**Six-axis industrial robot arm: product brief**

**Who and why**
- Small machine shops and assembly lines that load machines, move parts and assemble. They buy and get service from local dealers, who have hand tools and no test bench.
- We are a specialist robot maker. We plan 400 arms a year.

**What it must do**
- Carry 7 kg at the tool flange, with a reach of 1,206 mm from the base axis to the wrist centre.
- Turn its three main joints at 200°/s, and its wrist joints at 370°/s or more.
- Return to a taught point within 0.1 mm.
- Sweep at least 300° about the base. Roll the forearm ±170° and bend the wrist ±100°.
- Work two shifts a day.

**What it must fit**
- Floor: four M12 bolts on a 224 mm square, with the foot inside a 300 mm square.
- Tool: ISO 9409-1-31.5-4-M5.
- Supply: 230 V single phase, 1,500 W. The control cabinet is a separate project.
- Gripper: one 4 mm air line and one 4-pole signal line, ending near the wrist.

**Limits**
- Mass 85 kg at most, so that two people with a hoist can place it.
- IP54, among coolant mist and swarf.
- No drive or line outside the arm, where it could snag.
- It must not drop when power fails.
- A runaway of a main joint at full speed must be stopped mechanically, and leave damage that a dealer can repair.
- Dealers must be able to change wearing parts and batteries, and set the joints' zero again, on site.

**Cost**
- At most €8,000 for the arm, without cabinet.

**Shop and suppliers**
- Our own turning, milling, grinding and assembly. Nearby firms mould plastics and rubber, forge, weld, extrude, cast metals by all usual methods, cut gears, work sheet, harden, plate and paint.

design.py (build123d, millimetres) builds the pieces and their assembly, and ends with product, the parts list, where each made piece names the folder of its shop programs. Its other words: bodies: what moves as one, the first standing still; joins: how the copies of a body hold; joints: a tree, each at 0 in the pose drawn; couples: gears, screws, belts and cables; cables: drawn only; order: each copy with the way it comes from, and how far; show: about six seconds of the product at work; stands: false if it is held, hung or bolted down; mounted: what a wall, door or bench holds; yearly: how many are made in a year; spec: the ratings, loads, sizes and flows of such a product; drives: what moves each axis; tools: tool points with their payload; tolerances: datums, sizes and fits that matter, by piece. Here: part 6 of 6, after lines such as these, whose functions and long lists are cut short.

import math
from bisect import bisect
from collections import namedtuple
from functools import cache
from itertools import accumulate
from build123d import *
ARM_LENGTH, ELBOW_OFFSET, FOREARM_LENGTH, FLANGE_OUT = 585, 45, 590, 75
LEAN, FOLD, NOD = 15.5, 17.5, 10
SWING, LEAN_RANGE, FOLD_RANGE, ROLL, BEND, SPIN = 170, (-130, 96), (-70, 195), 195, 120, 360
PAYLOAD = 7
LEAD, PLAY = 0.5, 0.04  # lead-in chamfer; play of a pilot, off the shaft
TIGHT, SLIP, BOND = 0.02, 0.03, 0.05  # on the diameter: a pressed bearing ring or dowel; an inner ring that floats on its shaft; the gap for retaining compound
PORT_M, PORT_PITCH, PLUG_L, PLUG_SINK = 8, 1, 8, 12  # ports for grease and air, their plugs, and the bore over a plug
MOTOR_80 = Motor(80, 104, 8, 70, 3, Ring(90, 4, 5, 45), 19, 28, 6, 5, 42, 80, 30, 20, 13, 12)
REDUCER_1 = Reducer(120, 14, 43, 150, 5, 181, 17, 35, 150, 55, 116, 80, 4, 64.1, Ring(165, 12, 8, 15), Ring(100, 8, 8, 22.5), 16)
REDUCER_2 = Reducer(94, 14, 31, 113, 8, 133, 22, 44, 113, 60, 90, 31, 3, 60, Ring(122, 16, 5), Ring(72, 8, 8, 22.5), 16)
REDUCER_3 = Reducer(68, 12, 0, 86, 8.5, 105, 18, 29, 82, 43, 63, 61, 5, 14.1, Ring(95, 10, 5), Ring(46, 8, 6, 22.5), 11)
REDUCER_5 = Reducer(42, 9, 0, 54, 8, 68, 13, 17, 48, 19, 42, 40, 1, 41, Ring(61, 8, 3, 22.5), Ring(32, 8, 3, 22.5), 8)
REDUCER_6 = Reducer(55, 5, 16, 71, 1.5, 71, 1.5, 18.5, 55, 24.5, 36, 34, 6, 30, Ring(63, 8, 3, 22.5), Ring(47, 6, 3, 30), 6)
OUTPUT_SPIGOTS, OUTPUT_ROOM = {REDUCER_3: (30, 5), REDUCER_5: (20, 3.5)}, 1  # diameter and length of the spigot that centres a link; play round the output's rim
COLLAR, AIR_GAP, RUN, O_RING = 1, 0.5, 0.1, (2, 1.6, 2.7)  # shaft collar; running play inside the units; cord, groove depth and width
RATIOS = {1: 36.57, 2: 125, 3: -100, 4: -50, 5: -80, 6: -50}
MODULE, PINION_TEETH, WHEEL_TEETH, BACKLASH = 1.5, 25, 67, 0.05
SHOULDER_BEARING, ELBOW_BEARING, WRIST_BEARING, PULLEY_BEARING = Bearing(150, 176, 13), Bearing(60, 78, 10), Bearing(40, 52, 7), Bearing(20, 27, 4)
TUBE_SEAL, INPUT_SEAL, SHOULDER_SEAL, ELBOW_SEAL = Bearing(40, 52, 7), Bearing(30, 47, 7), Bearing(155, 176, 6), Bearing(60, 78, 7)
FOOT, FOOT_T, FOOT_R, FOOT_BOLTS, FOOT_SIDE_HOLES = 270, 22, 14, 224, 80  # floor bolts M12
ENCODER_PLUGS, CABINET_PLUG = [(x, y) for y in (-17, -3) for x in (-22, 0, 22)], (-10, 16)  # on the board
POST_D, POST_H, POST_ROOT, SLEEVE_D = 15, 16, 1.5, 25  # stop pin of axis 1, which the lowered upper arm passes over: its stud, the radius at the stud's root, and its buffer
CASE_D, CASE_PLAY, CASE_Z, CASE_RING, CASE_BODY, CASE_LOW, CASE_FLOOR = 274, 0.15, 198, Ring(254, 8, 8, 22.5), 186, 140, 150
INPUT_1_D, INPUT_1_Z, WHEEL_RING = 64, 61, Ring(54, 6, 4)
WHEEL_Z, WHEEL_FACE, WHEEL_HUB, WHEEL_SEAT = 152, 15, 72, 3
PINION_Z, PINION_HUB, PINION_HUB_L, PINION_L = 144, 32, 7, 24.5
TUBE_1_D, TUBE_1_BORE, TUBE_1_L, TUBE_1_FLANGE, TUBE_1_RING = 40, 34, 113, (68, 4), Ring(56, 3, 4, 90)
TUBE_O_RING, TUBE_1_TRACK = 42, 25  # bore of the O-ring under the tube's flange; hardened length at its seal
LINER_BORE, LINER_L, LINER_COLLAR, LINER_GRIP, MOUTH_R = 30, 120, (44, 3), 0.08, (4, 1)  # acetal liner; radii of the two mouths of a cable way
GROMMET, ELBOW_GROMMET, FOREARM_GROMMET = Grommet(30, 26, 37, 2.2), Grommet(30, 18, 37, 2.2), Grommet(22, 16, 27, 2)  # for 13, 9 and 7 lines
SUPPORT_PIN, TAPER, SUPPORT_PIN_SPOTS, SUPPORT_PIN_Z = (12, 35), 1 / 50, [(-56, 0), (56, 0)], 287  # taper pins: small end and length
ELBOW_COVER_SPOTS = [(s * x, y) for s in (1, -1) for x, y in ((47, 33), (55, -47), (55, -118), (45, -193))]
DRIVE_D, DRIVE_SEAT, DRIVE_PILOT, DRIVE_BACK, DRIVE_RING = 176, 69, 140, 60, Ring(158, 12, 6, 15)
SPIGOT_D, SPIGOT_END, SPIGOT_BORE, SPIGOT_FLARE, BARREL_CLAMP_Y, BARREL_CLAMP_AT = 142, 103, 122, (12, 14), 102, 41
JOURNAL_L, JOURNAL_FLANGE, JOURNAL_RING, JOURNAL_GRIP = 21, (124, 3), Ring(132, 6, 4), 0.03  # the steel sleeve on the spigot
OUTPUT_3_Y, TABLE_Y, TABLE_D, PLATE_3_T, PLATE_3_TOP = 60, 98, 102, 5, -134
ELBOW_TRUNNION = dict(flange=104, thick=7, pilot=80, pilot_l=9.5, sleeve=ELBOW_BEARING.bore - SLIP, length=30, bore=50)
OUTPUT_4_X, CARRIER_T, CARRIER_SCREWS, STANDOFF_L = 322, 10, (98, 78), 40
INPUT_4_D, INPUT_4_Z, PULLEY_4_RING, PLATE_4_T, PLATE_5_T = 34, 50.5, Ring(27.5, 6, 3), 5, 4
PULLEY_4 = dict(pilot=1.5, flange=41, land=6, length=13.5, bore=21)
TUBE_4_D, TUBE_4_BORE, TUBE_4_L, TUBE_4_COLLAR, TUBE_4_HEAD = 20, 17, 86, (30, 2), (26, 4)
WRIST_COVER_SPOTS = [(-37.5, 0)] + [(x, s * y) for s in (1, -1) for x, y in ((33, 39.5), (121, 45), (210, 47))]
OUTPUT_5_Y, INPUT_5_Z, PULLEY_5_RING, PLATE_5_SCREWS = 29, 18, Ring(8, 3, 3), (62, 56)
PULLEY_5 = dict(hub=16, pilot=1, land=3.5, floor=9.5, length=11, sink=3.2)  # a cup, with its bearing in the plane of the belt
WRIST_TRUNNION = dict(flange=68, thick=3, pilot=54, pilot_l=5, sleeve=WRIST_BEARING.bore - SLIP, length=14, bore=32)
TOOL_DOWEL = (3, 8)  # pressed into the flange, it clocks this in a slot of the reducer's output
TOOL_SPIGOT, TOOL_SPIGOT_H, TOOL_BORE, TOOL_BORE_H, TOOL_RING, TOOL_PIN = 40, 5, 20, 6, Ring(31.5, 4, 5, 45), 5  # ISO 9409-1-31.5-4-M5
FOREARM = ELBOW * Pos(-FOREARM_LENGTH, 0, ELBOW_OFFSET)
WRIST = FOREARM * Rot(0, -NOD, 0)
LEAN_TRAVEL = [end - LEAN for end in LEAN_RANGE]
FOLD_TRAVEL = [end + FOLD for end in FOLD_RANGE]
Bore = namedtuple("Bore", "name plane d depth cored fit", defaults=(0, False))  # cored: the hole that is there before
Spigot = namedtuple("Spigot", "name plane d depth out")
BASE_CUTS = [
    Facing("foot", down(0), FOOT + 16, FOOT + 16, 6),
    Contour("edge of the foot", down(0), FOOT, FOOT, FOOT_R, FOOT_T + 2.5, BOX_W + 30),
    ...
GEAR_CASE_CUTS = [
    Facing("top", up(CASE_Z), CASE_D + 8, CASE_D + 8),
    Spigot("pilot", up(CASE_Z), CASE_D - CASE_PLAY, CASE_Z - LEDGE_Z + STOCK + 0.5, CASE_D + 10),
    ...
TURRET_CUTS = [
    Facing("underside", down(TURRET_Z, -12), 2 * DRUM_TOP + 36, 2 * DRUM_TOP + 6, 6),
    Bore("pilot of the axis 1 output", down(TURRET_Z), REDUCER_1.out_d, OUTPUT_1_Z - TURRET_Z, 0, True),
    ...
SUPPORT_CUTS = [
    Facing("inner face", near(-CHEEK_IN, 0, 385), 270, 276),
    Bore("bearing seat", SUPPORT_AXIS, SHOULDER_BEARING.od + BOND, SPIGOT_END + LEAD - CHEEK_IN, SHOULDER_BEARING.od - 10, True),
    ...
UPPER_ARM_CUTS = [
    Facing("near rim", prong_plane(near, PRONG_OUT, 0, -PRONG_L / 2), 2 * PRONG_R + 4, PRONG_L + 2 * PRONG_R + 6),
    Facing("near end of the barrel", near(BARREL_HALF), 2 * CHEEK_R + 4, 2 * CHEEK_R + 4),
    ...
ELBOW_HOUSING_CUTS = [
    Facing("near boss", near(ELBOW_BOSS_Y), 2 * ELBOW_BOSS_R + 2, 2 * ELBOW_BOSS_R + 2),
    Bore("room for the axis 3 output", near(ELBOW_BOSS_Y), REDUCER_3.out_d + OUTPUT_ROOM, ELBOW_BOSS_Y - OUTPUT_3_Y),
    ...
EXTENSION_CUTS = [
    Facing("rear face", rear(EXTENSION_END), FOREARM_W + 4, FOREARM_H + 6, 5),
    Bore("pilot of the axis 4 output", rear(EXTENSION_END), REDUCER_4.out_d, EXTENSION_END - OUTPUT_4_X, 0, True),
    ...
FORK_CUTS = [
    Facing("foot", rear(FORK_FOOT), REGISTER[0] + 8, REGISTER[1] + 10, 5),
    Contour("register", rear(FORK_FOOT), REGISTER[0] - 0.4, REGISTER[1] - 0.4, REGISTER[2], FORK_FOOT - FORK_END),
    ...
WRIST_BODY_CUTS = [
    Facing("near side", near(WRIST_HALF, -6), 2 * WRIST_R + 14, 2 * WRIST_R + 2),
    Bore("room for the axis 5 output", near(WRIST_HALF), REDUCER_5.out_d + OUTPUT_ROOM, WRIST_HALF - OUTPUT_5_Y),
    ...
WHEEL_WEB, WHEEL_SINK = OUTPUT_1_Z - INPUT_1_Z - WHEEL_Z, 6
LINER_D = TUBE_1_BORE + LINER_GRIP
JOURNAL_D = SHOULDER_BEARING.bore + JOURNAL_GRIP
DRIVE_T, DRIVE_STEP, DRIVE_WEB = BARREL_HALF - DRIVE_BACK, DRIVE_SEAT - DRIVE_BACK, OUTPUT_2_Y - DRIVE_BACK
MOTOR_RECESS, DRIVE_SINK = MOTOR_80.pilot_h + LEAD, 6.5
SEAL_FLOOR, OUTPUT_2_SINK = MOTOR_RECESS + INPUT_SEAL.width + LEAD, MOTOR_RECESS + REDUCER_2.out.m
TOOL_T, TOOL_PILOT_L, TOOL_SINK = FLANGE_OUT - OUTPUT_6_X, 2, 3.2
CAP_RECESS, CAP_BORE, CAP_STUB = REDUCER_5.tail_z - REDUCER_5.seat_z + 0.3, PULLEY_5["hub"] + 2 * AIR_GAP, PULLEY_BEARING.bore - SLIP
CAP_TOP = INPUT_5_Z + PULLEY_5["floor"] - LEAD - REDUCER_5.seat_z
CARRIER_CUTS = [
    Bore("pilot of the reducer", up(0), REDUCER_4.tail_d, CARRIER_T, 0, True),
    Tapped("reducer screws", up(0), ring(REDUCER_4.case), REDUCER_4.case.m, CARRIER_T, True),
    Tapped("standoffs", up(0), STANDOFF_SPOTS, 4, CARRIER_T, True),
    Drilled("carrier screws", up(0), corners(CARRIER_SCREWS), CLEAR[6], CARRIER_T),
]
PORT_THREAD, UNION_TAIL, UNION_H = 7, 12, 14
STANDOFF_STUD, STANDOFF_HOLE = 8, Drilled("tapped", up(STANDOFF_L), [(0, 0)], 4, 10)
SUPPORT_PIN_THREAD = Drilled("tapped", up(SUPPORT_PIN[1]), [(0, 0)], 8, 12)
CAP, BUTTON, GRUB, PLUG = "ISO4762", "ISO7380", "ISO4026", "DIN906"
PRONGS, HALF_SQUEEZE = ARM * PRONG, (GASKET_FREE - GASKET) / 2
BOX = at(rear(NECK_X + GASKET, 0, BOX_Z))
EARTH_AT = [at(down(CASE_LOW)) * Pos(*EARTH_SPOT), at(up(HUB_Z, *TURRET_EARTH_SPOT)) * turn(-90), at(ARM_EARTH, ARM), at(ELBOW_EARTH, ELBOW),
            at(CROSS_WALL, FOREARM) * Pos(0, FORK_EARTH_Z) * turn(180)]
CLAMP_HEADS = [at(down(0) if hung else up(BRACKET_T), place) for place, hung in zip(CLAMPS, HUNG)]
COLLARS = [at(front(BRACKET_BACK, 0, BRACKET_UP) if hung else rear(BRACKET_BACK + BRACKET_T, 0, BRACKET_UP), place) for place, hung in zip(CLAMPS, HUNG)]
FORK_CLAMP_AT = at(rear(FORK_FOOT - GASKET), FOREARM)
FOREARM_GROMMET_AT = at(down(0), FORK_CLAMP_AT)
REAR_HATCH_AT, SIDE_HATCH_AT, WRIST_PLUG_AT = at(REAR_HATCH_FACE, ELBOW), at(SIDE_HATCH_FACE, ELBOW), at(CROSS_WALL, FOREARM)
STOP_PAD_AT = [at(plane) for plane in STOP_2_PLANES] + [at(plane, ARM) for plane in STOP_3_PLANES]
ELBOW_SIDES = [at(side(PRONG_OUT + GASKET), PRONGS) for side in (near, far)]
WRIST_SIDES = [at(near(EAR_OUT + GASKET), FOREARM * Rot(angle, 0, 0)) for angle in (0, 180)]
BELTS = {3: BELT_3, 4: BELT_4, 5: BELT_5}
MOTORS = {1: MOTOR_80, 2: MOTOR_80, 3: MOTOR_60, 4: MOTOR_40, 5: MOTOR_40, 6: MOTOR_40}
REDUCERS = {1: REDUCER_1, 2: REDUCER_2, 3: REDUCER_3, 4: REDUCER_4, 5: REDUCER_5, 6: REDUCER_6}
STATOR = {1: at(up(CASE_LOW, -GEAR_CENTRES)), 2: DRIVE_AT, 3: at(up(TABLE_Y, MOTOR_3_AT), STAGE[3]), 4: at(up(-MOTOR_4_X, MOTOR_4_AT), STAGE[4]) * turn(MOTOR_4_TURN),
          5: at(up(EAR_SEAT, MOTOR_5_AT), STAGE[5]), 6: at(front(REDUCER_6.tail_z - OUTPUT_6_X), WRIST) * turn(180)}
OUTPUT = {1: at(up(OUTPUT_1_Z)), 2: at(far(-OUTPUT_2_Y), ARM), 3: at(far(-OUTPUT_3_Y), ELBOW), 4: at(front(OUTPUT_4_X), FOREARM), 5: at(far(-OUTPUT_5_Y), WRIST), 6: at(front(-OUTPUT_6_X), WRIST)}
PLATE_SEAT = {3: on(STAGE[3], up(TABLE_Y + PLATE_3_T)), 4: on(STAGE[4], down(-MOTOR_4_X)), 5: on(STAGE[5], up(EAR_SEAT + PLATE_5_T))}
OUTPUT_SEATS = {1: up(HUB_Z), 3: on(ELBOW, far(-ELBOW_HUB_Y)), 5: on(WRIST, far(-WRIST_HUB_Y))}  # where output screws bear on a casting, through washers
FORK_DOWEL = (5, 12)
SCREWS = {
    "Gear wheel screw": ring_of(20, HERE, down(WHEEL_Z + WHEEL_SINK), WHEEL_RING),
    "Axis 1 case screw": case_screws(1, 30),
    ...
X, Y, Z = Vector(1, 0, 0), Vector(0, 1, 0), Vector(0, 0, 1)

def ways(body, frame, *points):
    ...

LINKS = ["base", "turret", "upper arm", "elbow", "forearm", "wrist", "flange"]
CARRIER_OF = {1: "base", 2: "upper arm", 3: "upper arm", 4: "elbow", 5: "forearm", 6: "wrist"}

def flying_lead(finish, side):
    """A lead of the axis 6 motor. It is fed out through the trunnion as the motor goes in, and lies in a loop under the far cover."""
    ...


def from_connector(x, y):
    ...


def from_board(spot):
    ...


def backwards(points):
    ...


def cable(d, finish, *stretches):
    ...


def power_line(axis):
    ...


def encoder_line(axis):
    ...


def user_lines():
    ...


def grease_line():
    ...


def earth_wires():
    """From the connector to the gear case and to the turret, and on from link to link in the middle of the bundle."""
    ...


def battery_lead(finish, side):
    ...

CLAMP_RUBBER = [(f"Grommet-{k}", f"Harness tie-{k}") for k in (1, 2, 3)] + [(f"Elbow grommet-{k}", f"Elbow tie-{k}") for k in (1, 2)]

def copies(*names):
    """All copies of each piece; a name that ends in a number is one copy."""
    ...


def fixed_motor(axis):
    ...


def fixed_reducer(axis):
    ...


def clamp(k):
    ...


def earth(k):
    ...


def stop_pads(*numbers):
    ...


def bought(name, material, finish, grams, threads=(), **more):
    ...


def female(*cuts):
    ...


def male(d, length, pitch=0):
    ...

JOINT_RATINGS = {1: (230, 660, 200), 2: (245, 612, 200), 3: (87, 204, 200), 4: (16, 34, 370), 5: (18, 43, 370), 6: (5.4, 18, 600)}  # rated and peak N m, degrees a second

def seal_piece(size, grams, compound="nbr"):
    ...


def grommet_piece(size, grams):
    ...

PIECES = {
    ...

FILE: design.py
    "Cable tube seal": seal_piece(TUBE_SEAL, 13), "Input seal": seal_piece(INPUT_SEAL, 16, "fkm"),  # fluoro rubber, for 4,200 rpm
    "Cable tube O-ring": {"bought": f"ORING {TUBE_O_RING}x{O_RING[0]}"},
    "Shoulder seal": seal_piece(SHOULDER_SEAL, 70), "Elbow seal": seal_piece(ELBOW_SEAL, 30),  # these and the two lip seals are moulded to order by a seal maker
    "Dust seal": bought("axial lip seal 280 x 288 x 6.5, nbr", "rubber", "black rubber", 18), "Cheek seal": bought("axial lip seal 136 x 144 x 7, nbr", "rubber", "black rubber", 9),
    "Carrier sealant": bought("silicone sealant, neutral cure, 2.5 mm bead", "silicone", "light grey rubber", 2),
    "Stop sleeve": bought(f"polyurethane buffer sleeve {POST_D} x {SLEEVE_D} x {POST_H}, 95 Shore A", "rubber", "black rubber", 6.1),
    "Grommet": grommet_piece(GROMMET, 4.5), "Elbow grommet": grommet_piece(ELBOW_GROMMET, 6.4), "Forearm grommet": grommet_piece(FOREARM_GROMMET, 3),
    **{name: bought("cable tie 3.6 x 140, nylon, 180 N", "pa66", "natural white nylon", 0.7, flexible=True) for name in ("Harness tie", "Elbow tie", "Forearm tie")},
    "Motor tie": bought("cable tie 4.6 x 200, stainless steel, coated", "stainless steel", "black plastic", 2.5, flexible=True),
    "Base connector": bought("heavy-duty connector 16B, bulkhead housing with flange gasket, IP65, modular insert with earth contact, 250 V: "
                             "two modules 3 x 40 A + 4 x 10 A, one module 12 x 10 A, one screened module 20 x 4 A", "aluminium", "black paint", 290),
    "Wrist connector": bought("connector block with two keyed 6-pole plug pairs, 250 V, 5 A", "pa66", "black plastic", 6),
    "Arm connector": bought("connector block with seven keyed 6-pole plug pairs, 250 V, 5 A, and a push-in coupling for 4 mm tube", "pa66", "black plastic", 30),
    "Grease nipple": bought("bulkhead grease nipple M8x1, DIN 71412 head, with O-ring and tail for 6 mm tube", "steel", "zinc steel", 5, male(PORT_M, PORT_THREAD, PORT_PITCH)),
    "Grease union": bought("push-in union M8x1 with O-ring, 6 mm tube, 20 bar", "brass", "nickel", 9, male(PORT_M, PORT_THREAD, PORT_PITCH)),
    "User socket": bought("M8 signal socket, A-coded, 4 poles, 30 V, 3 A, with M8x1 mounting thread and O-ring", "brass", "nickel", 6, male(PORT_M, PORT_THREAD, PORT_PITCH)),
    "Air union": bought("push-in bulkhead union M8x1 with O-ring, 4 mm tube, 10 bar", "brass", "nickel", 6, male(PORT_M, PORT_THREAD, PORT_PITCH)),
    "Battery": bought("lithium battery pack 2 x ER14505, 3.6 V, 5.2 Ah, not rechargeable, with fuse, lead and plug", "plastic", "purple plastic", 40),
    "Battery plug": bought("board plug for the battery's lead, 2 poles, keyed", "pa66", "white plastic", 0.4),
    "Support pin": bought(f"taper pin ISO 8736-A {SUPPORT_PIN[0]}x{SUPPORT_PIN[1]}, 1 in 50, with internal thread M8, steel", "steel", "ground steel", 28, female(SUPPORT_PIN_THREAD)),
    "Earth terminal": bought("ring terminal M4, 2.5 to 6 mm2", "copper", "tin", 1),
    "Standoff": bought(f"male-female hexagon standoff M4 x {STANDOFF_L} + {STANDOFF_STUD}, 7 across flats, steel", "steel", "zinc steel", 13, male(4, STANDOFF_STUD) + female(STANDOFF_HOLE)),
    "Pinion washer": bought("shaft end washer 5.3 x 25 x 3, steel", "steel", "zinc steel", 11),
    "Axis 3 plate washer": {"bought": "ISO7089 M5"}, "Axis 4 plate washer": {"bought": "ISO7089 M4"}, "Axis 5 plate washer": {"bought": "ISO7089 M4"},
    **{f"Axis {axis} output washer": {"bought": f"ISO7089 M{REDUCERS[axis].out.m}"} for axis in OUTPUT_SEATS},  # 300 HV
    **{name: {"bought": f"ISO2338 {d}x{length}"} for name, (d, length) in (("Fork dowel", FORK_DOWEL), ("Tool dowel", TOOL_DOWEL))},
    **{name: {"bought": f"{kind} M{m}x{length}", "finish": "blackened steel"} for name, (kind, m, length, _) in SCREWS.items() if kind != PLUG},
    "Grease plug": bought("taper screw plug DIN906 M8x1, hexagon socket 4", "steel", "zinc steel", 2.5, male(PORT_M, PLUG_L, PORT_PITCH)),
}

BODIES = {
    "base": ["Base"],
    "turret": ["Turret", "Axis 1 reducer output", "Axis 1 output washer", "Turret screw", "Axis 1 cable tube", "Cable tube screw", "Turret lid", "Lid gasket", "Lid screw", "Turret gauge screw",
               "Cable tube O-ring", "Cable liner", *stop_pads(1, 2, 3, 4), "Cheek seal", *earth(2), "Grease plug-2", "Grease plug-3",
               *fixed_reducer(2), "Axis 2 case screw", "Shoulder support", "Support screw", "Support pin", "Shoulder bearing outer ring", "Shoulder seal", *clamp(2),
               "Shoulder gasket", "Shoulder cover", "Shoulder cover screw"],
    "upper arm": ["Upper arm", "Drive flange", "Drive flange screw", "Input seal", "Axis 2 reducer output", "Axis 2 output screw", *fixed_motor(2), "Axis 2 motor screw",
                  "Shoulder bearing inner ring", "Arm gauge screw", *fixed_motor(3), "Axis 3 motor screw", "Axis 3 motor plate", "Axis 3 plate washer", "Axis 3 plate screw", "Axis 3 belt",
                  *fixed_reducer(3), "Axis 3 case screw", "Elbow trunnion", "Elbow trunnion screw", "Elbow bearing inner ring", *clamp(3), *clamp(4), *earth(3), *stop_pads(5, 6, 7, 8),
                  "Shoulder sleeve", "Sleeve screw", "Grease plug-4", "Arm connector", "Arm connector screw", "Elbow gasket", "Elbow cover", "Elbow cover screw"],
    "elbow": ["Elbow housing", "Axis 3 reducer output", "Axis 3 output washer", "Axis 3 output screw", "Elbow bearing outer ring", "Elbow seal", "Elbow hatch", "Hatch gasket", "Hatch screw",
              "Side hatch", "Side gasket", "Side hatch screw", *clamp(5), *earth(4),
              "Axis 4 carrier", "Carrier sealant", "Carrier screw", *fixed_reducer(4), "Axis 4 case screw", "Standoff", "Axis 4 motor plate", "Axis 4 plate washer", "Axis 4 plate screw", *fixed_motor(4),
              "Axis 4 motor screw", "Axis 4 belt"],
    "forearm": ["Forearm extension", "Axis 4 reducer output", "Axis 4 cable tube", "Cable tube ring", "Axis 4 output screw", "Fork dowel", "Wrist fork", "Fork screw", "User socket", "Air union-2",
                "Fork gasket", "Forearm clamp plate", "Clamp plate screw", "Forearm grommet", "Forearm tie", "Wrist connector", "Wrist connector screw", *earth(5),
                *fixed_motor(5), "Axis 5 motor screw", "Axis 5 motor plate", "Axis 5 plate washer", "Axis 5 plate screw", "Axis 5 belt", *fixed_reducer(5), "Axis 5 case screw",
                "Axis 5 bearing cap", "Pulley bearing inner ring", "Wrist trunnion", "Wrist trunnion screw", "Wrist bearing inner ring", "Wrist gasket", "Wrist cover", "Wrist cover screw"],
    "wrist": ["Wrist body", "Axis 5 reducer output", "Axis 5 output washer", "Axis 5 output screw", "Wrist bearing outer ring", *fixed_reducer(6), "Axis 6 case screw", *fixed_motor(6),
              "Axis 6 motor screw", "Motor tie"],
    "flange": ["Tool flange", "Tool dowel", "Axis 6 reducer output", "Tool flange screw with thread lock"],
    "axis 1 input": ["Axis 1 reducer input", "Gear wheel", "Gear wheel screw"],
    "axis 1 rotor": ["Axis 1 rotor", "Pinion", "Pinion washer", "Pinion screw with thread lock"],
    "axis 2 rotor": ["Axis 2 rotor", "Axis 2 reducer input", "Axis 2 draw screw"],
    "axis 3 input": ["Axis 3 reducer input", "Axis 3 reducer pulley", "Axis 3 reducer set screw"],
    "axis 3 rotor": ["Axis 3 rotor", "Axis 3 motor pulley", "Axis 3 motor set screw"],
    "axis 4 input": ["Axis 4 reducer input", "Axis 4 reducer pulley", "Axis 4 pulley screw"],
    "axis 5 input": ["Axis 5 reducer input", "Axis 5 reducer pulley", "Axis 5 pulley screw", "Pulley bearing outer ring"],
    **{f"axis {axis} rotor": [f"Axis {axis} rotor", f"Axis {axis} motor pulley", f"Axis {axis} set screw"] for axis in (4, 5)},
    "axis 6 rotor": ["Axis 6 rotor", "Axis 6 reducer input", "Axis 6 draw screw"],
}
TRAVEL = {1: [-SWING, SWING], 2: LEAN_TRAVEL, 3: FOLD_TRAVEL, 4: [-ROLL, ROLL], 5: [NOD - BEND, NOD + BEND], 6: [-SPIN, SPIN]}
TWO_STAGE = (1, 3, 4, 5)  # gears or a belt stand between motor and reducer


def out_of(frame):
    return list(Plane(frame).z_dir)


def hinge(name, carrier, moves, frame, **more):
    return {"name": name, "type": "hinge", "on": carrier, "moves": moves, "at": list(frame.position), "axis": out_of(frame), **more}


def drive_joints(axis):
    inner = [hinge(f"axis {axis} input", CARRIER_OF[axis], f"axis {axis} input", OUTPUT[axis])] if axis in TWO_STAGE else []
    rotor = STATOR[axis] * Rot(0 if Plane(STATOR[axis]).z_dir.dot(Plane(OUTPUT[axis]).z_dir) > 0 else 180, 0, 0)
    return [hinge(f"axis {axis}", LINKS[axis - 1], LINKS[axis], OUTPUT[axis], range=TRAVEL[axis]), *inner, hinge(f"axis {axis} rotor", CARRIER_OF[axis], f"axis {axis} rotor", rotor)]


def drive_couples(axis):
    name, piece = f"axis {axis}", f"Axis {axis}"
    gearing = {"follows": name + (" input" if axis in TWO_STAGE else " rotor"), "drive": name, "ratio": RATIOS[axis], "unit": True,
               "between": copies(f"{piece} reducer input", f"{piece} reducer output")}
    first = {"follows": name + " rotor", "drive": name + " input"}
    if axis == 1:
        return [gearing, {**first, "ratio": -WHEEL_TEETH / PINION_TEETH, "between": copies("Pinion", "Gear wheel")}]
    return [gearing] + ([{**first, "between": copies(f"{piece} motor pulley", f"{piece} reducer pulley"), "belt": f"{piece} belt-1"}] if axis in BELTS else [])


def put(names, way=None, travel=0):
    """One step; way is a vector, or a frame along whose z the pieces come."""
    step = {"put": [name for name in names if name[0] == "@"] or copies(*names)}
    return step if way is None else {**step, "from": list(way) if isinstance(way, Vector) else out_of(way), "travel": travel}


def driven(name, first=0, last=None):
    group = SCREWS[name]
    return put(copies(name)[first:last], group.seats[first], group.length + 2)


def group(name, *steps):
    return {"group": name, "steps": list(steps)}


def whole_motor(axis):
    return [*fixed_motor(axis), f"Axis {axis} rotor"]


def whole_reducer(axis):
    return [*fixed_reducer(axis), f"Axis {axis} reducer output", f"Axis {axis} reducer input"]


def behind(frame):
    return -Plane(frame).z_dir


def clamp_steps(k):
    return [put([f"@harness clamp {k}"], CLAMP_HEADS[k - 1], 50), driven("Bracket screw", 2 * k - 2, 2 * k)]


def earth_steps(k, travel):
    return [put([f"Earth terminal-{k}"], EARTH_AT[k - 1], travel), driven("Earth screw", k - 1, k)]


def pad_steps(*pairs):
    return [step for k in pairs for step in (put([f"Stop pad-{2 * k - 1}", f"Stop pad-{2 * k}"], STOP_PAD_AT[2 * k - 1], 15), driven("Stop pad screw", 4 * k - 4, 4 * k))]


def output_steps(axis, screw, travel):
    return [put([f"Axis {axis} output washer"], OUTPUT_SEATS[axis].location, travel), driven(screw)]


def tied(*names):
    return {"put": copies(*names), "in_place": "tied"}


def motor_group(axis, set_screw_name):
    return group(f"axis {axis} motor", put([f"Axis {axis} motor plate"]), put(whole_motor(axis), behind(STATOR[axis]), 30), driven(f"Axis {axis} motor screw"),
                 put([f"Axis {axis} motor pulley"], STATOR[axis], 25), driven(set_screw_name))


def belt_steps(axis):
    return [{"put": [f"Axis {axis} belt-1"], "in_place": "wound"}, put([f"Axis {axis} plate washer"], PLATE_SEAT[axis].location, 5), driven(f"Axis {axis} plate screw")]


def cover_steps(name, sides, count):
    return [step for k, side in enumerate(sides) for step in (put([f"{name} gasket-{k + 1}"], side, 30), put([f"{name} cover-{k + 1}"], side, 30), driven(f"{name} cover screw", k * count, (k + 1) * count))]


AHEAD, NOSE_WAY = OUTPUT[4], OUTPUT[6]
ORDER = [
    *[group(f"harness clamp {k + 1}", put([f"Harness bracket-{k + 1}"]), put([CLAMP_RUBBER[k][0]], place, 8)) for k, place in enumerate(COLLARS)],
    group("axis 1 reducer", put(whole_reducer(1)), put(["Gear wheel"], -Z, 10), driven("Gear wheel screw")),
    group("axis 1 motor", put(whole_motor(1)), put(["Pinion"], Z, 30), put(["Pinion washer"], Z, 5), driven("Pinion screw with thread lock")),
    group("axis 1 drive", put(["Gear case"]), put(["Cable tube seal"], -Z, 10), put(["@axis 1 reducer"], Z, 50), driven("Axis 1 case screw"), put(["@axis 1 motor"], -Z, 40),
          driven("Axis 1 motor screw"), driven("Grease plug", 0, 1), put(["Grease union"], -Z, 10), *earth_steps(1, 5), *clamp_steps(1)),
    group("axis 1 stop", put(["Stop pin"]), put(["Stop sleeve"], Z, 25)),
    group("cable tube", put(["Axis 1 cable tube"]), put(["Cable liner"], Z, 125)),
    put(["Base"]), put(["@axis 1 drive"], Z, 225), driven("Gear case screw"), put(["Dust seal"], Z, 10), put(["@axis 1 stop"], Z, 25), driven("Stop pin screw"),
    put(["Turret"], Z, 15), *output_steps(1, "Turret screw", 60), put(["Cable tube O-ring"], Z, 60), put(["@cable tube"], Z, 175), driven("Cable tube screw"), *earth_steps(2, 60),
    # The harness is threaded through axis 1 and out of the turret's window now, so that the lid is closed before the arm hangs over it.
    tied("Harness tie-1"), put(["Lid gasket"], Z, 5), put(["Turret lid"], Z, 5), driven("Lid screw"),
    driven("Turret gauge screw"), put(["Cheek seal"], Y, 10), *pad_steps(1, 2), put(["Grease plug-2"], Y, 65), put(["Grease plug-3"], X, 40),
    group("axis 2 drive", put(["Drive flange"]), driven("Grease plug", 3), put(["Input seal"], Y, 15), put(whole_reducer(2), -Y, 25), driven("Axis 2 output screw"),
          put(whole_motor(2), Y, 35), driven("Axis 2 motor screw"), driven("Axis 2 draw screw")),
    group("upper arm", put(["Upper arm"]), put(["@axis 2 drive"], -Y, 160), driven("Drive flange screw"), driven("Arm gauge screw"), *clamp_steps(3), *pad_steps(3, 4)),
    put(["@upper arm"], Y, 70), driven("Axis 2 case screw"),
    group("shoulder bearing", put(["Shoulder sleeve"]), put(["Shoulder bearing outer ring", "Shoulder bearing inner ring"], Y, 20)),
    group("shoulder support", put(["Shoulder support"]), put(["@shoulder bearing"], -Y, 30), put(["Shoulder seal"], -Y, 10), *clamp_steps(2)),
    put(["@shoulder support"], Y, 30), driven("Sleeve screw"), driven("Support screw"), put(["Support pin"], Y, 40),
    group("axis 3 reducer", put(whole_reducer(3)), put(["Axis 3 reducer pulley"], -Y, 25), driven("Axis 3 reducer set screw")),
    put(["Elbow housing"], PRONGS, 150), put(["@axis 3 reducer"], -Y, 50), driven("Axis 3 case screw"), *output_steps(3, "Axis 3 output screw", 160),
    put(["Elbow bearing outer ring", "Elbow bearing inner ring"], Y, 60), put(["Elbow seal"], Y, 50), put(["Elbow trunnion"], Y, 60),
    driven("Elbow trunnion screw"), *clamp_steps(4), *earth_steps(3, 30), put(["Arm connector"], Y, 30), driven("Arm connector screw"), *clamp_steps(5), *earth_steps(4, 15),
    motor_group(3, "Axis 3 motor set screw"), put(["@axis 3 motor"], -Y, 130), *belt_steps(3),
    motor_group(4, "Axis 4 set screw"),
    group("axis 4 drive", put(["Axis 4 carrier"]), put(whole_reducer(4), AHEAD, 45), driven("Axis 4 case screw"), put(["Axis 4 reducer pulley"], behind(AHEAD), 10),
          driven("Axis 4 pulley screw"), put(["Standoff"], behind(AHEAD), 10), put(["@axis 4 motor"], behind(AHEAD), 20), *belt_steps(4)),
    put(["@axis 4 drive"], AHEAD, 175), driven("Carrier screw"), {"put": ["Carrier sealant-1"], "in_place": "poured"},
    put(["Forearm extension"], AHEAD, 10), put(["Axis 4 cable tube"], AHEAD, 185), put(["Cable tube ring"], AHEAD, 95), driven("Axis 4 output screw"),
    put(["Fork dowel"], AHEAD, 25),  # the forearm's lines are now drawn through the tube, while the extension is open
    group("forearm clamp", put(["Forearm clamp plate"]), put(["Forearm grommet"], FOREARM_GROMMET_AT, 8)),
    group("wrist fork", put(["Wrist fork"]), put(["User socket", "Air union-2"], FOREARM, 25), put(["@forearm clamp"], FORK_CLAMP_AT, 10), driven("Clamp plate screw"), put(["Fork gasket"], FORK_CLAMP_AT, 15)),
    put(["@wrist fork"], AHEAD, 20), driven("Fork screw"),
    tied("Harness tie-2", "Harness tie-3", "Elbow tie-1", "Elbow tie-2", "Forearm tie"),  # while the fork's windows are free
    put(["Wrist connector"], Y, 10), driven("Wrist connector screw"), *earth_steps(5, 5),
    group("axis 5 input", put(["Axis 5 reducer pulley"]), put(["Pulley bearing outer ring", "Pulley bearing inner ring"], Y, 15), put(["Axis 5 bearing cap"], Y, 15)),
    group("axis 5 reducer", put(whole_reducer(5)), put(["@axis 5 input"], -Y, 5), driven("Axis 5 pulley screw")),
    put(["Wrist body"], AHEAD, 110), put(["@axis 5 reducer"], -Y, 25), driven("Axis 5 case screw"), *output_steps(5, "Axis 5 output screw", 75),
    put(["Wrist bearing outer ring", "Wrist bearing inner ring"], Y, 25), put(["Wrist trunnion"], Y, 25), driven("Wrist trunnion screw"),
    motor_group(5, "Axis 5 set screw"), put(["@axis 5 motor"], -Y, 100), *belt_steps(5),
    group("axis 6 drive", put(whole_reducer(6)), put(whole_motor(6), behind(NOSE_WAY), 20), driven("Axis 6 motor screw"), driven("Axis 6 draw screw"), tied("Motor tie")),
    group("tool flange", put(["Tool flange"]), put(["Tool dowel"], behind(NOSE_WAY), 6)),  # on the bench, with the flange's face on the anvil
    put(["@axis 6 drive"], NOSE_WAY, 105), driven("Axis 6 case screw"), put(["@tool flange"], NOSE_WAY, 10), driven("Tool flange screw with thread lock"),
    group("encoder board", put(["Encoder board"]), put(["Battery plug"], -X, 10)),
    group("rear box", put(["Rear box"]), put(["Base connector"], X, 15), driven("Connector screw"), put(["Air union-1", "Grease nipple"], X, 15), put(["@encoder board"], -X, 50), driven("Board screw"),
          put(["Battery pad"], -X, 55), put(["Battery"], -X, 55), put(["Battery strap"], -X, 50), driven("Strap screw")),
    put(["Rear box gasket"], X, 20), put(["@rear box"], X, 30), driven("Rear box screw"), put(["Bottom gasket"], -Z, 10), put(["Bottom plate"], -Z, 10), driven("Bottom plate screw"),
    put(["Shoulder gasket"], Y, 30), put(["Shoulder cover"], Y, 30), driven("Shoulder cover screw"), *cover_steps("Elbow", ELBOW_SIDES, len(ELBOW_COVER_SPOTS)),
    put(["Hatch gasket"], REAR_HATCH_AT, 10), put(["Elbow hatch"], REAR_HATCH_AT, 10), driven("Hatch screw"),
    put(["Side gasket"], Y, 10), put(["Side hatch"], Y, 10), driven("Side hatch screw"),
    *cover_steps("Wrist", WRIST_SIDES, len(WRIST_COVER_SPOTS)),
]


def band(at, d, size, **more):
    return {"at": list(at), "d": d, "size": size, "ra": 1.6, **more}

def drawing(features, *datums):
    return {"general": "ISO 2768-mK", "features": features, **({"datums": [list(point) for point in datums]} if datums else {})}


def fits(cuts, **positions):
    """The drawing's bands: a pilot bore is H7 and a spigot h7; a bearing seat is JS7 about its drawn size, which is near N7 where the ring is pressed."""
    seats_and_spigots = [cut for cut in cuts if isinstance(cut, Bore) and cut.fit or isinstance(cut, Spigot) and "underside" not in cut.name]
    sizes = ["JS7" if cut.name == "bearing seat" else "H7" if isinstance(cut, Bore) else "h7" for cut in seats_and_spigots]
    placed = [{"position": positions[key]} if (key := cut.name.replace(" ", "_")) in positions else {} for cut in seats_and_spigots]
    return [band(cut.plane.offset(-min(cut.depth / 2, 3)).origin, cut.d, size, **more) for cut, size, more in zip(seats_and_spigots, sizes, placed)]


def turned_fits(*seats):
    return [band((0, 0, z), d, size) for d, z, size in seats]


def trunnion_drawing(finish, pilot, pilot_l, sleeve, length, **_):
    return drawing([band((0, 0, -pilot_l / 2), pilot - PLAY, "h7"), band((0, 0, -(pilot_l + length) / 2), sleeve, "h7", **finish)])


def in_line_drawing(cuts, unit, y):
    """The link's bearing seat is placed from the face and the pilot of the reducer's output; pilot and seat are bored in one set-up."""
    return drawing(fits(cuts, bearing_seat=0.03), (unit.out_d / 2 - 1, -y, 0), (OUTPUT_SPIGOTS[unit][0] / 2, 2 - y, 0))


TRACK = {"ra": 0.4}  # plunge ground, where the lip of a seal runs
TOLERANCES = {
    **{name: drawing(fits(cuts)) for name, cuts in (
        ("Base", BASE_CUTS), ("Turret", TURRET_CUTS), ("Shoulder support", SUPPORT_CUTS), ("Forearm extension", EXTENSION_CUTS), ("Wrist fork", FORK_CUTS), ("Axis 4 carrier", CARRIER_CUTS))},
    "Elbow housing": in_line_drawing(ELBOW_HOUSING_CUTS, REDUCER_3, OUTPUT_3_Y), "Wrist body": in_line_drawing(WRIST_BODY_CUTS, REDUCER_5, OUTPUT_5_Y),
    # The motor's pilot is placed from the reducer's seat, which sets the gears' centres; the arm's spigot is placed from the pilot of the drive flange.
    "Gear case": drawing(fits(GEAR_CASE_CUTS, motor_pilot=0.05), (REDUCER_1.tail_d / 2 + 3, 0, CASE_Z), (REDUCER_1.tail_d / 2, 0, CASE_Z - 3)),
    "Upper arm": drawing(fits(UPPER_ARM_CUTS, sleeve_spigot=0.09), (DRIVE_RING.pcd / 2, -DRIVE_SEAT, 0), (DRIVE_PILOT / 2, 3 - DRIVE_SEAT, 0)),
    "Drive flange": drawing(turned_fits((DRIVE_PILOT - PLAY, DRIVE_STEP / 2, "h7"), (REDUCER_2.out_d, DRIVE_T - 2, "H7"), (MOTOR_80.pilot, MOTOR_RECESS / 2, "H7"), (INPUT_SEAL.od, SEAL_FLOOR - 3, "H8"))),
    "Shoulder sleeve": drawing([*turned_fits((SPIGOT_D, -JOURNAL_L / 2, "H7"), (JOURNAL_D, -SHOULDER_BEARING.width / 2, "h6")), band((0, 0, 4 - JOURNAL_L), SHOULDER_SEAL.bore, "h9", **TRACK)]),
    "Axis 1 cable tube": drawing([band((0, 0, -TUBE_1_L / 2), TUBE_1_D - PLAY, "h7", **TRACK), *turned_fits((TUBE_1_BORE, -TUBE_1_L / 2, "H9"))]),
    "Cable liner": drawing(turned_fits((LINER_D, -LINER_L / 2, [0, 0.06]))), "Axis 4 cable tube": drawing(turned_fits((TUBE_4_D - 2 * PLAY, -TUBE_4_L / 2, "js9"))),
    "Axis 5 bearing cap": drawing(turned_fits((REDUCER_5.tail_d, CAP_RECESS / 2, "H7"), (CAP_STUB, CAP_TOP - PULLEY_BEARING.width / 2, "js7"))),
    "Axis 5 reducer pulley": drawing(turned_fits((PULLEY_5["hub"] - PLAY, 1, "h7"), (PULLEY_BEARING.od - TIGHT, PULLEY_5["floor"] - 3, "JS7"))),
    "Axis 4 reducer pulley": drawing(turned_fits((INPUT_4_D, -PULLEY_4["pilot"] / 2, "H7"))),
    "Elbow trunnion": trunnion_drawing(TRACK, **ELBOW_TRUNNION), "Wrist trunnion": trunnion_drawing({}, **WRIST_TRUNNION),
    "Pinion": drawing(turned_fits((MOTOR_80.shaft, PINION_L / 2, "H7"))), "Gear wheel": drawing(turned_fits((INPUT_1_D, WHEEL_WEB + WHEEL_SEAT / 2, "H7"))),
    "Tool flange": drawing([*turned_fits((TOOL_SPIGOT, TOOL_T - 2, "h8"), (TOOL_BORE, TOOL_T - 3, "H7"), (REDUCER_6.out_bore - PLAY, -TOOL_PILOT_L / 2, "h7")),
                            band((0, TOOL_RING.pcd / 2, TOOL_T - 3), TOOL_PIN, "H7")]),
}


def pose(seconds, *angles):
    return {"move": {f"axis {k + 1}": angle for k, angle in enumerate(angles)}, "seconds": seconds}


product = {
    "name": "Six-axis industrial robot arm",
    "yearly": 400,
    "pieces": PIECES,
    "bodies": {body: copies(*names) for body, names in BODIES.items()},
    # The bolted faces between castings, reducers and motors are coated with flange sealant, which isn't drawn
    # The bearings of elbow and wrist are pressed in by their outer rings, with retaining compound, which holds when the casting is warm; their inner rings float on greased steel trunnions.
    # The shoulder bearing is pressed onto its sleeve. Its outer ring finds its place along the axis as the support is bolted on, and the retaining compound cures there.
    # The pulley bearing of axis 5 is pressed into its pulley with retaining compound too, which holds the outer ring when the pulley is warm.
    "joins": [[*copies(a, b), how] for a, b, how in (
        ("Cable liner", "Axis 1 cable tube", "press"), ("Dust seal", "Base", "press"), ("Cheek seal", "Turret", "press"), ("Cable tube seal", "Gear case", "press"), ("Input seal", "Drive flange", "press"),
        ("Shoulder seal", "Shoulder support", "press"), ("Elbow seal", "Elbow housing", "press"),
        ("Shoulder bearing inner ring", "Shoulder sleeve", "press"), ("Shoulder bearing outer ring", "Shoulder support", "glue"),
        ("Pulley bearing outer ring", "Axis 5 reducer pulley", "press"), ("Pulley bearing inner ring", "Axis 5 bearing cap", "glue"),
        ("Elbow bearing outer ring", "Elbow housing", "press"), ("Wrist bearing outer ring", "Wrist body", "press"),
        ("Stop sleeve", "Stop pin", "press"), ("Tool dowel", "Tool flange", "press"), ("Fork dowel-1", "Forearm extension", "press"), ("Fork dowel-2", "Forearm extension", "press"),
        ("Carrier sealant", "Axis 4 carrier", "glue"), ("Battery pad", "Rear box", "glue"),
        *[(f"Battery plug-{k}", "Encoder board", "glue") for k in (1, 2)],  # soldered
        *[(f"Support pin-{k}", casting, "press") for k in (1, 2) for casting in ("Turret", "Shoulder support")],
        *[(grommet, f"Harness bracket-{k + 1}", "press") for k, (grommet, _) in enumerate(CLAMP_RUBBER)], ("Forearm grommet", "Forearm clamp plate", "press"),
        *[(tie, grommet, "tie") for grommet, tie in CLAMP_RUBBER], ("Forearm tie", "Forearm grommet", "tie"), ("Motor tie", "Axis 6 brake", "tie"))],
    "joints": [joint for axis in MOTORS for joint in drive_joints(axis)],
    "couples": [couple for axis in MOTORS for couple in drive_couples(axis)],
    "drives": [{"joint": f"axis {axis}", "by": copies(f"Axis {axis} stator", f"Axis {axis} rotor"), "rated": rated, "peak": peak, "speed": speed, "brake": True}
               for axis, (rated, peak, speed) in JOINT_RATINGS.items()],
    "tools": [{"on": "Tool flange-1", "at": list((WRIST * Pos(-FLANGE_OUT, 0, 0)).position), "payload_kg": PAYLOAD}],
    # Electrics. The cabinet (230 V, 3 kVA) holds the six amplifiers, the 24 V supply and the stop circuit, which cuts the amplifiers and the brake supply.
    # Rails, all from the cabinet through the base connector:
    #   motor phases, 200 V: 5.7 A rated and 17 A peak to axes 1 and 2, 2.8 and 8.4 A to axis 3, 1.1 and 3.3 A to axes 4 to 6
    #   brakes, 24 V: 0.4 A each to axes 1 to 3, 0.25 A each to axes 4 to 6; a brake closes when its output is off
    #   encoders, 5 V: 0.6 A in all, fused on the encoder board; the battery (3.6 V, 0.4 mA) keeps their turn counts through that board,
    #   which has two battery plugs, each behind a diode
    #   user signals, 24 V: 1 A, to the socket on the forearm
    # Base connector: the phases of axes 1 and 2 on 40 A contacts, the other phases and the brakes on 10 A contacts, encoders and user signals in the screened module.
    # Each motor: its amplifier and brake output, through one orange cable (three phases, earth, brake pair; 1.5 mm2 to axes 1 and 2, 0.75 to axis 3, 0.2 to axes 4 to 6).
    # All lines to elbow and forearm are plugged at the arm connector, under the far elbow cover. The axis 6 motor has flying leads, which plug into the wrist connector.
    # Each encoder: its amplifier's RS-485 input, through the grey cable to the board and one green cable (5 V, battery, return, data pair, shield).
    # Earth: 2.5 mm2 from the connector to a screw of its own on gear case, turret, upper arm, elbow and fork (0.02 ohm in all), and a core to each motor.
    # The earth core of the axis 6 lead is tied to the fork's screw too, which brings the wrist to 0.05 ohm.
    "cables": [
        *[piece for axis in MOTORS for piece in power_line(axis) + encoder_line(axis)],
        flying_lead("orange plastic", 1), flying_lead("green plastic", -1),
        cable(6, "grey plastic", from_connector(-24, 6), ways("base", BOX, ((-17, 6, 14), Y)), backwards(from_board(CABINET_PLUG))),
        *user_lines(), *grease_line(), *earth_wires(),
        battery_lead("red plastic", -1), battery_lead("black plastic", 1),
    ],
    "order": ORDER,
    "tolerances": TOLERANCES,
    "show": [
        pose(1.2, 70, -45, 5, 0, -40, 0), pose(0.6, 70, -60, 5, 0, -25, 0), pose(0.6, 70, -30, 15, 0, -60, 0),
        pose(1.6, -105, -30, 25, 90, 70, 180), pose(0.7, -105, -55, 15, 0, -40, 270), pose(1.3, 0, 0, 0, 0, 0, 0)],
    "stands": False,
    "mounted": ["Base-1"],
    "spec": {"grams": 75000,
             "volts": 230, "watts": 1500,  # what the cabinet draws; the arm is fed by its amplifiers
             "ip": 54, "mates": [["Tool flange-1", f"PCD {TOOL_RING.pcd}"], ["Base-1", f"holes {FOOT_BOLTS}"]]},
}
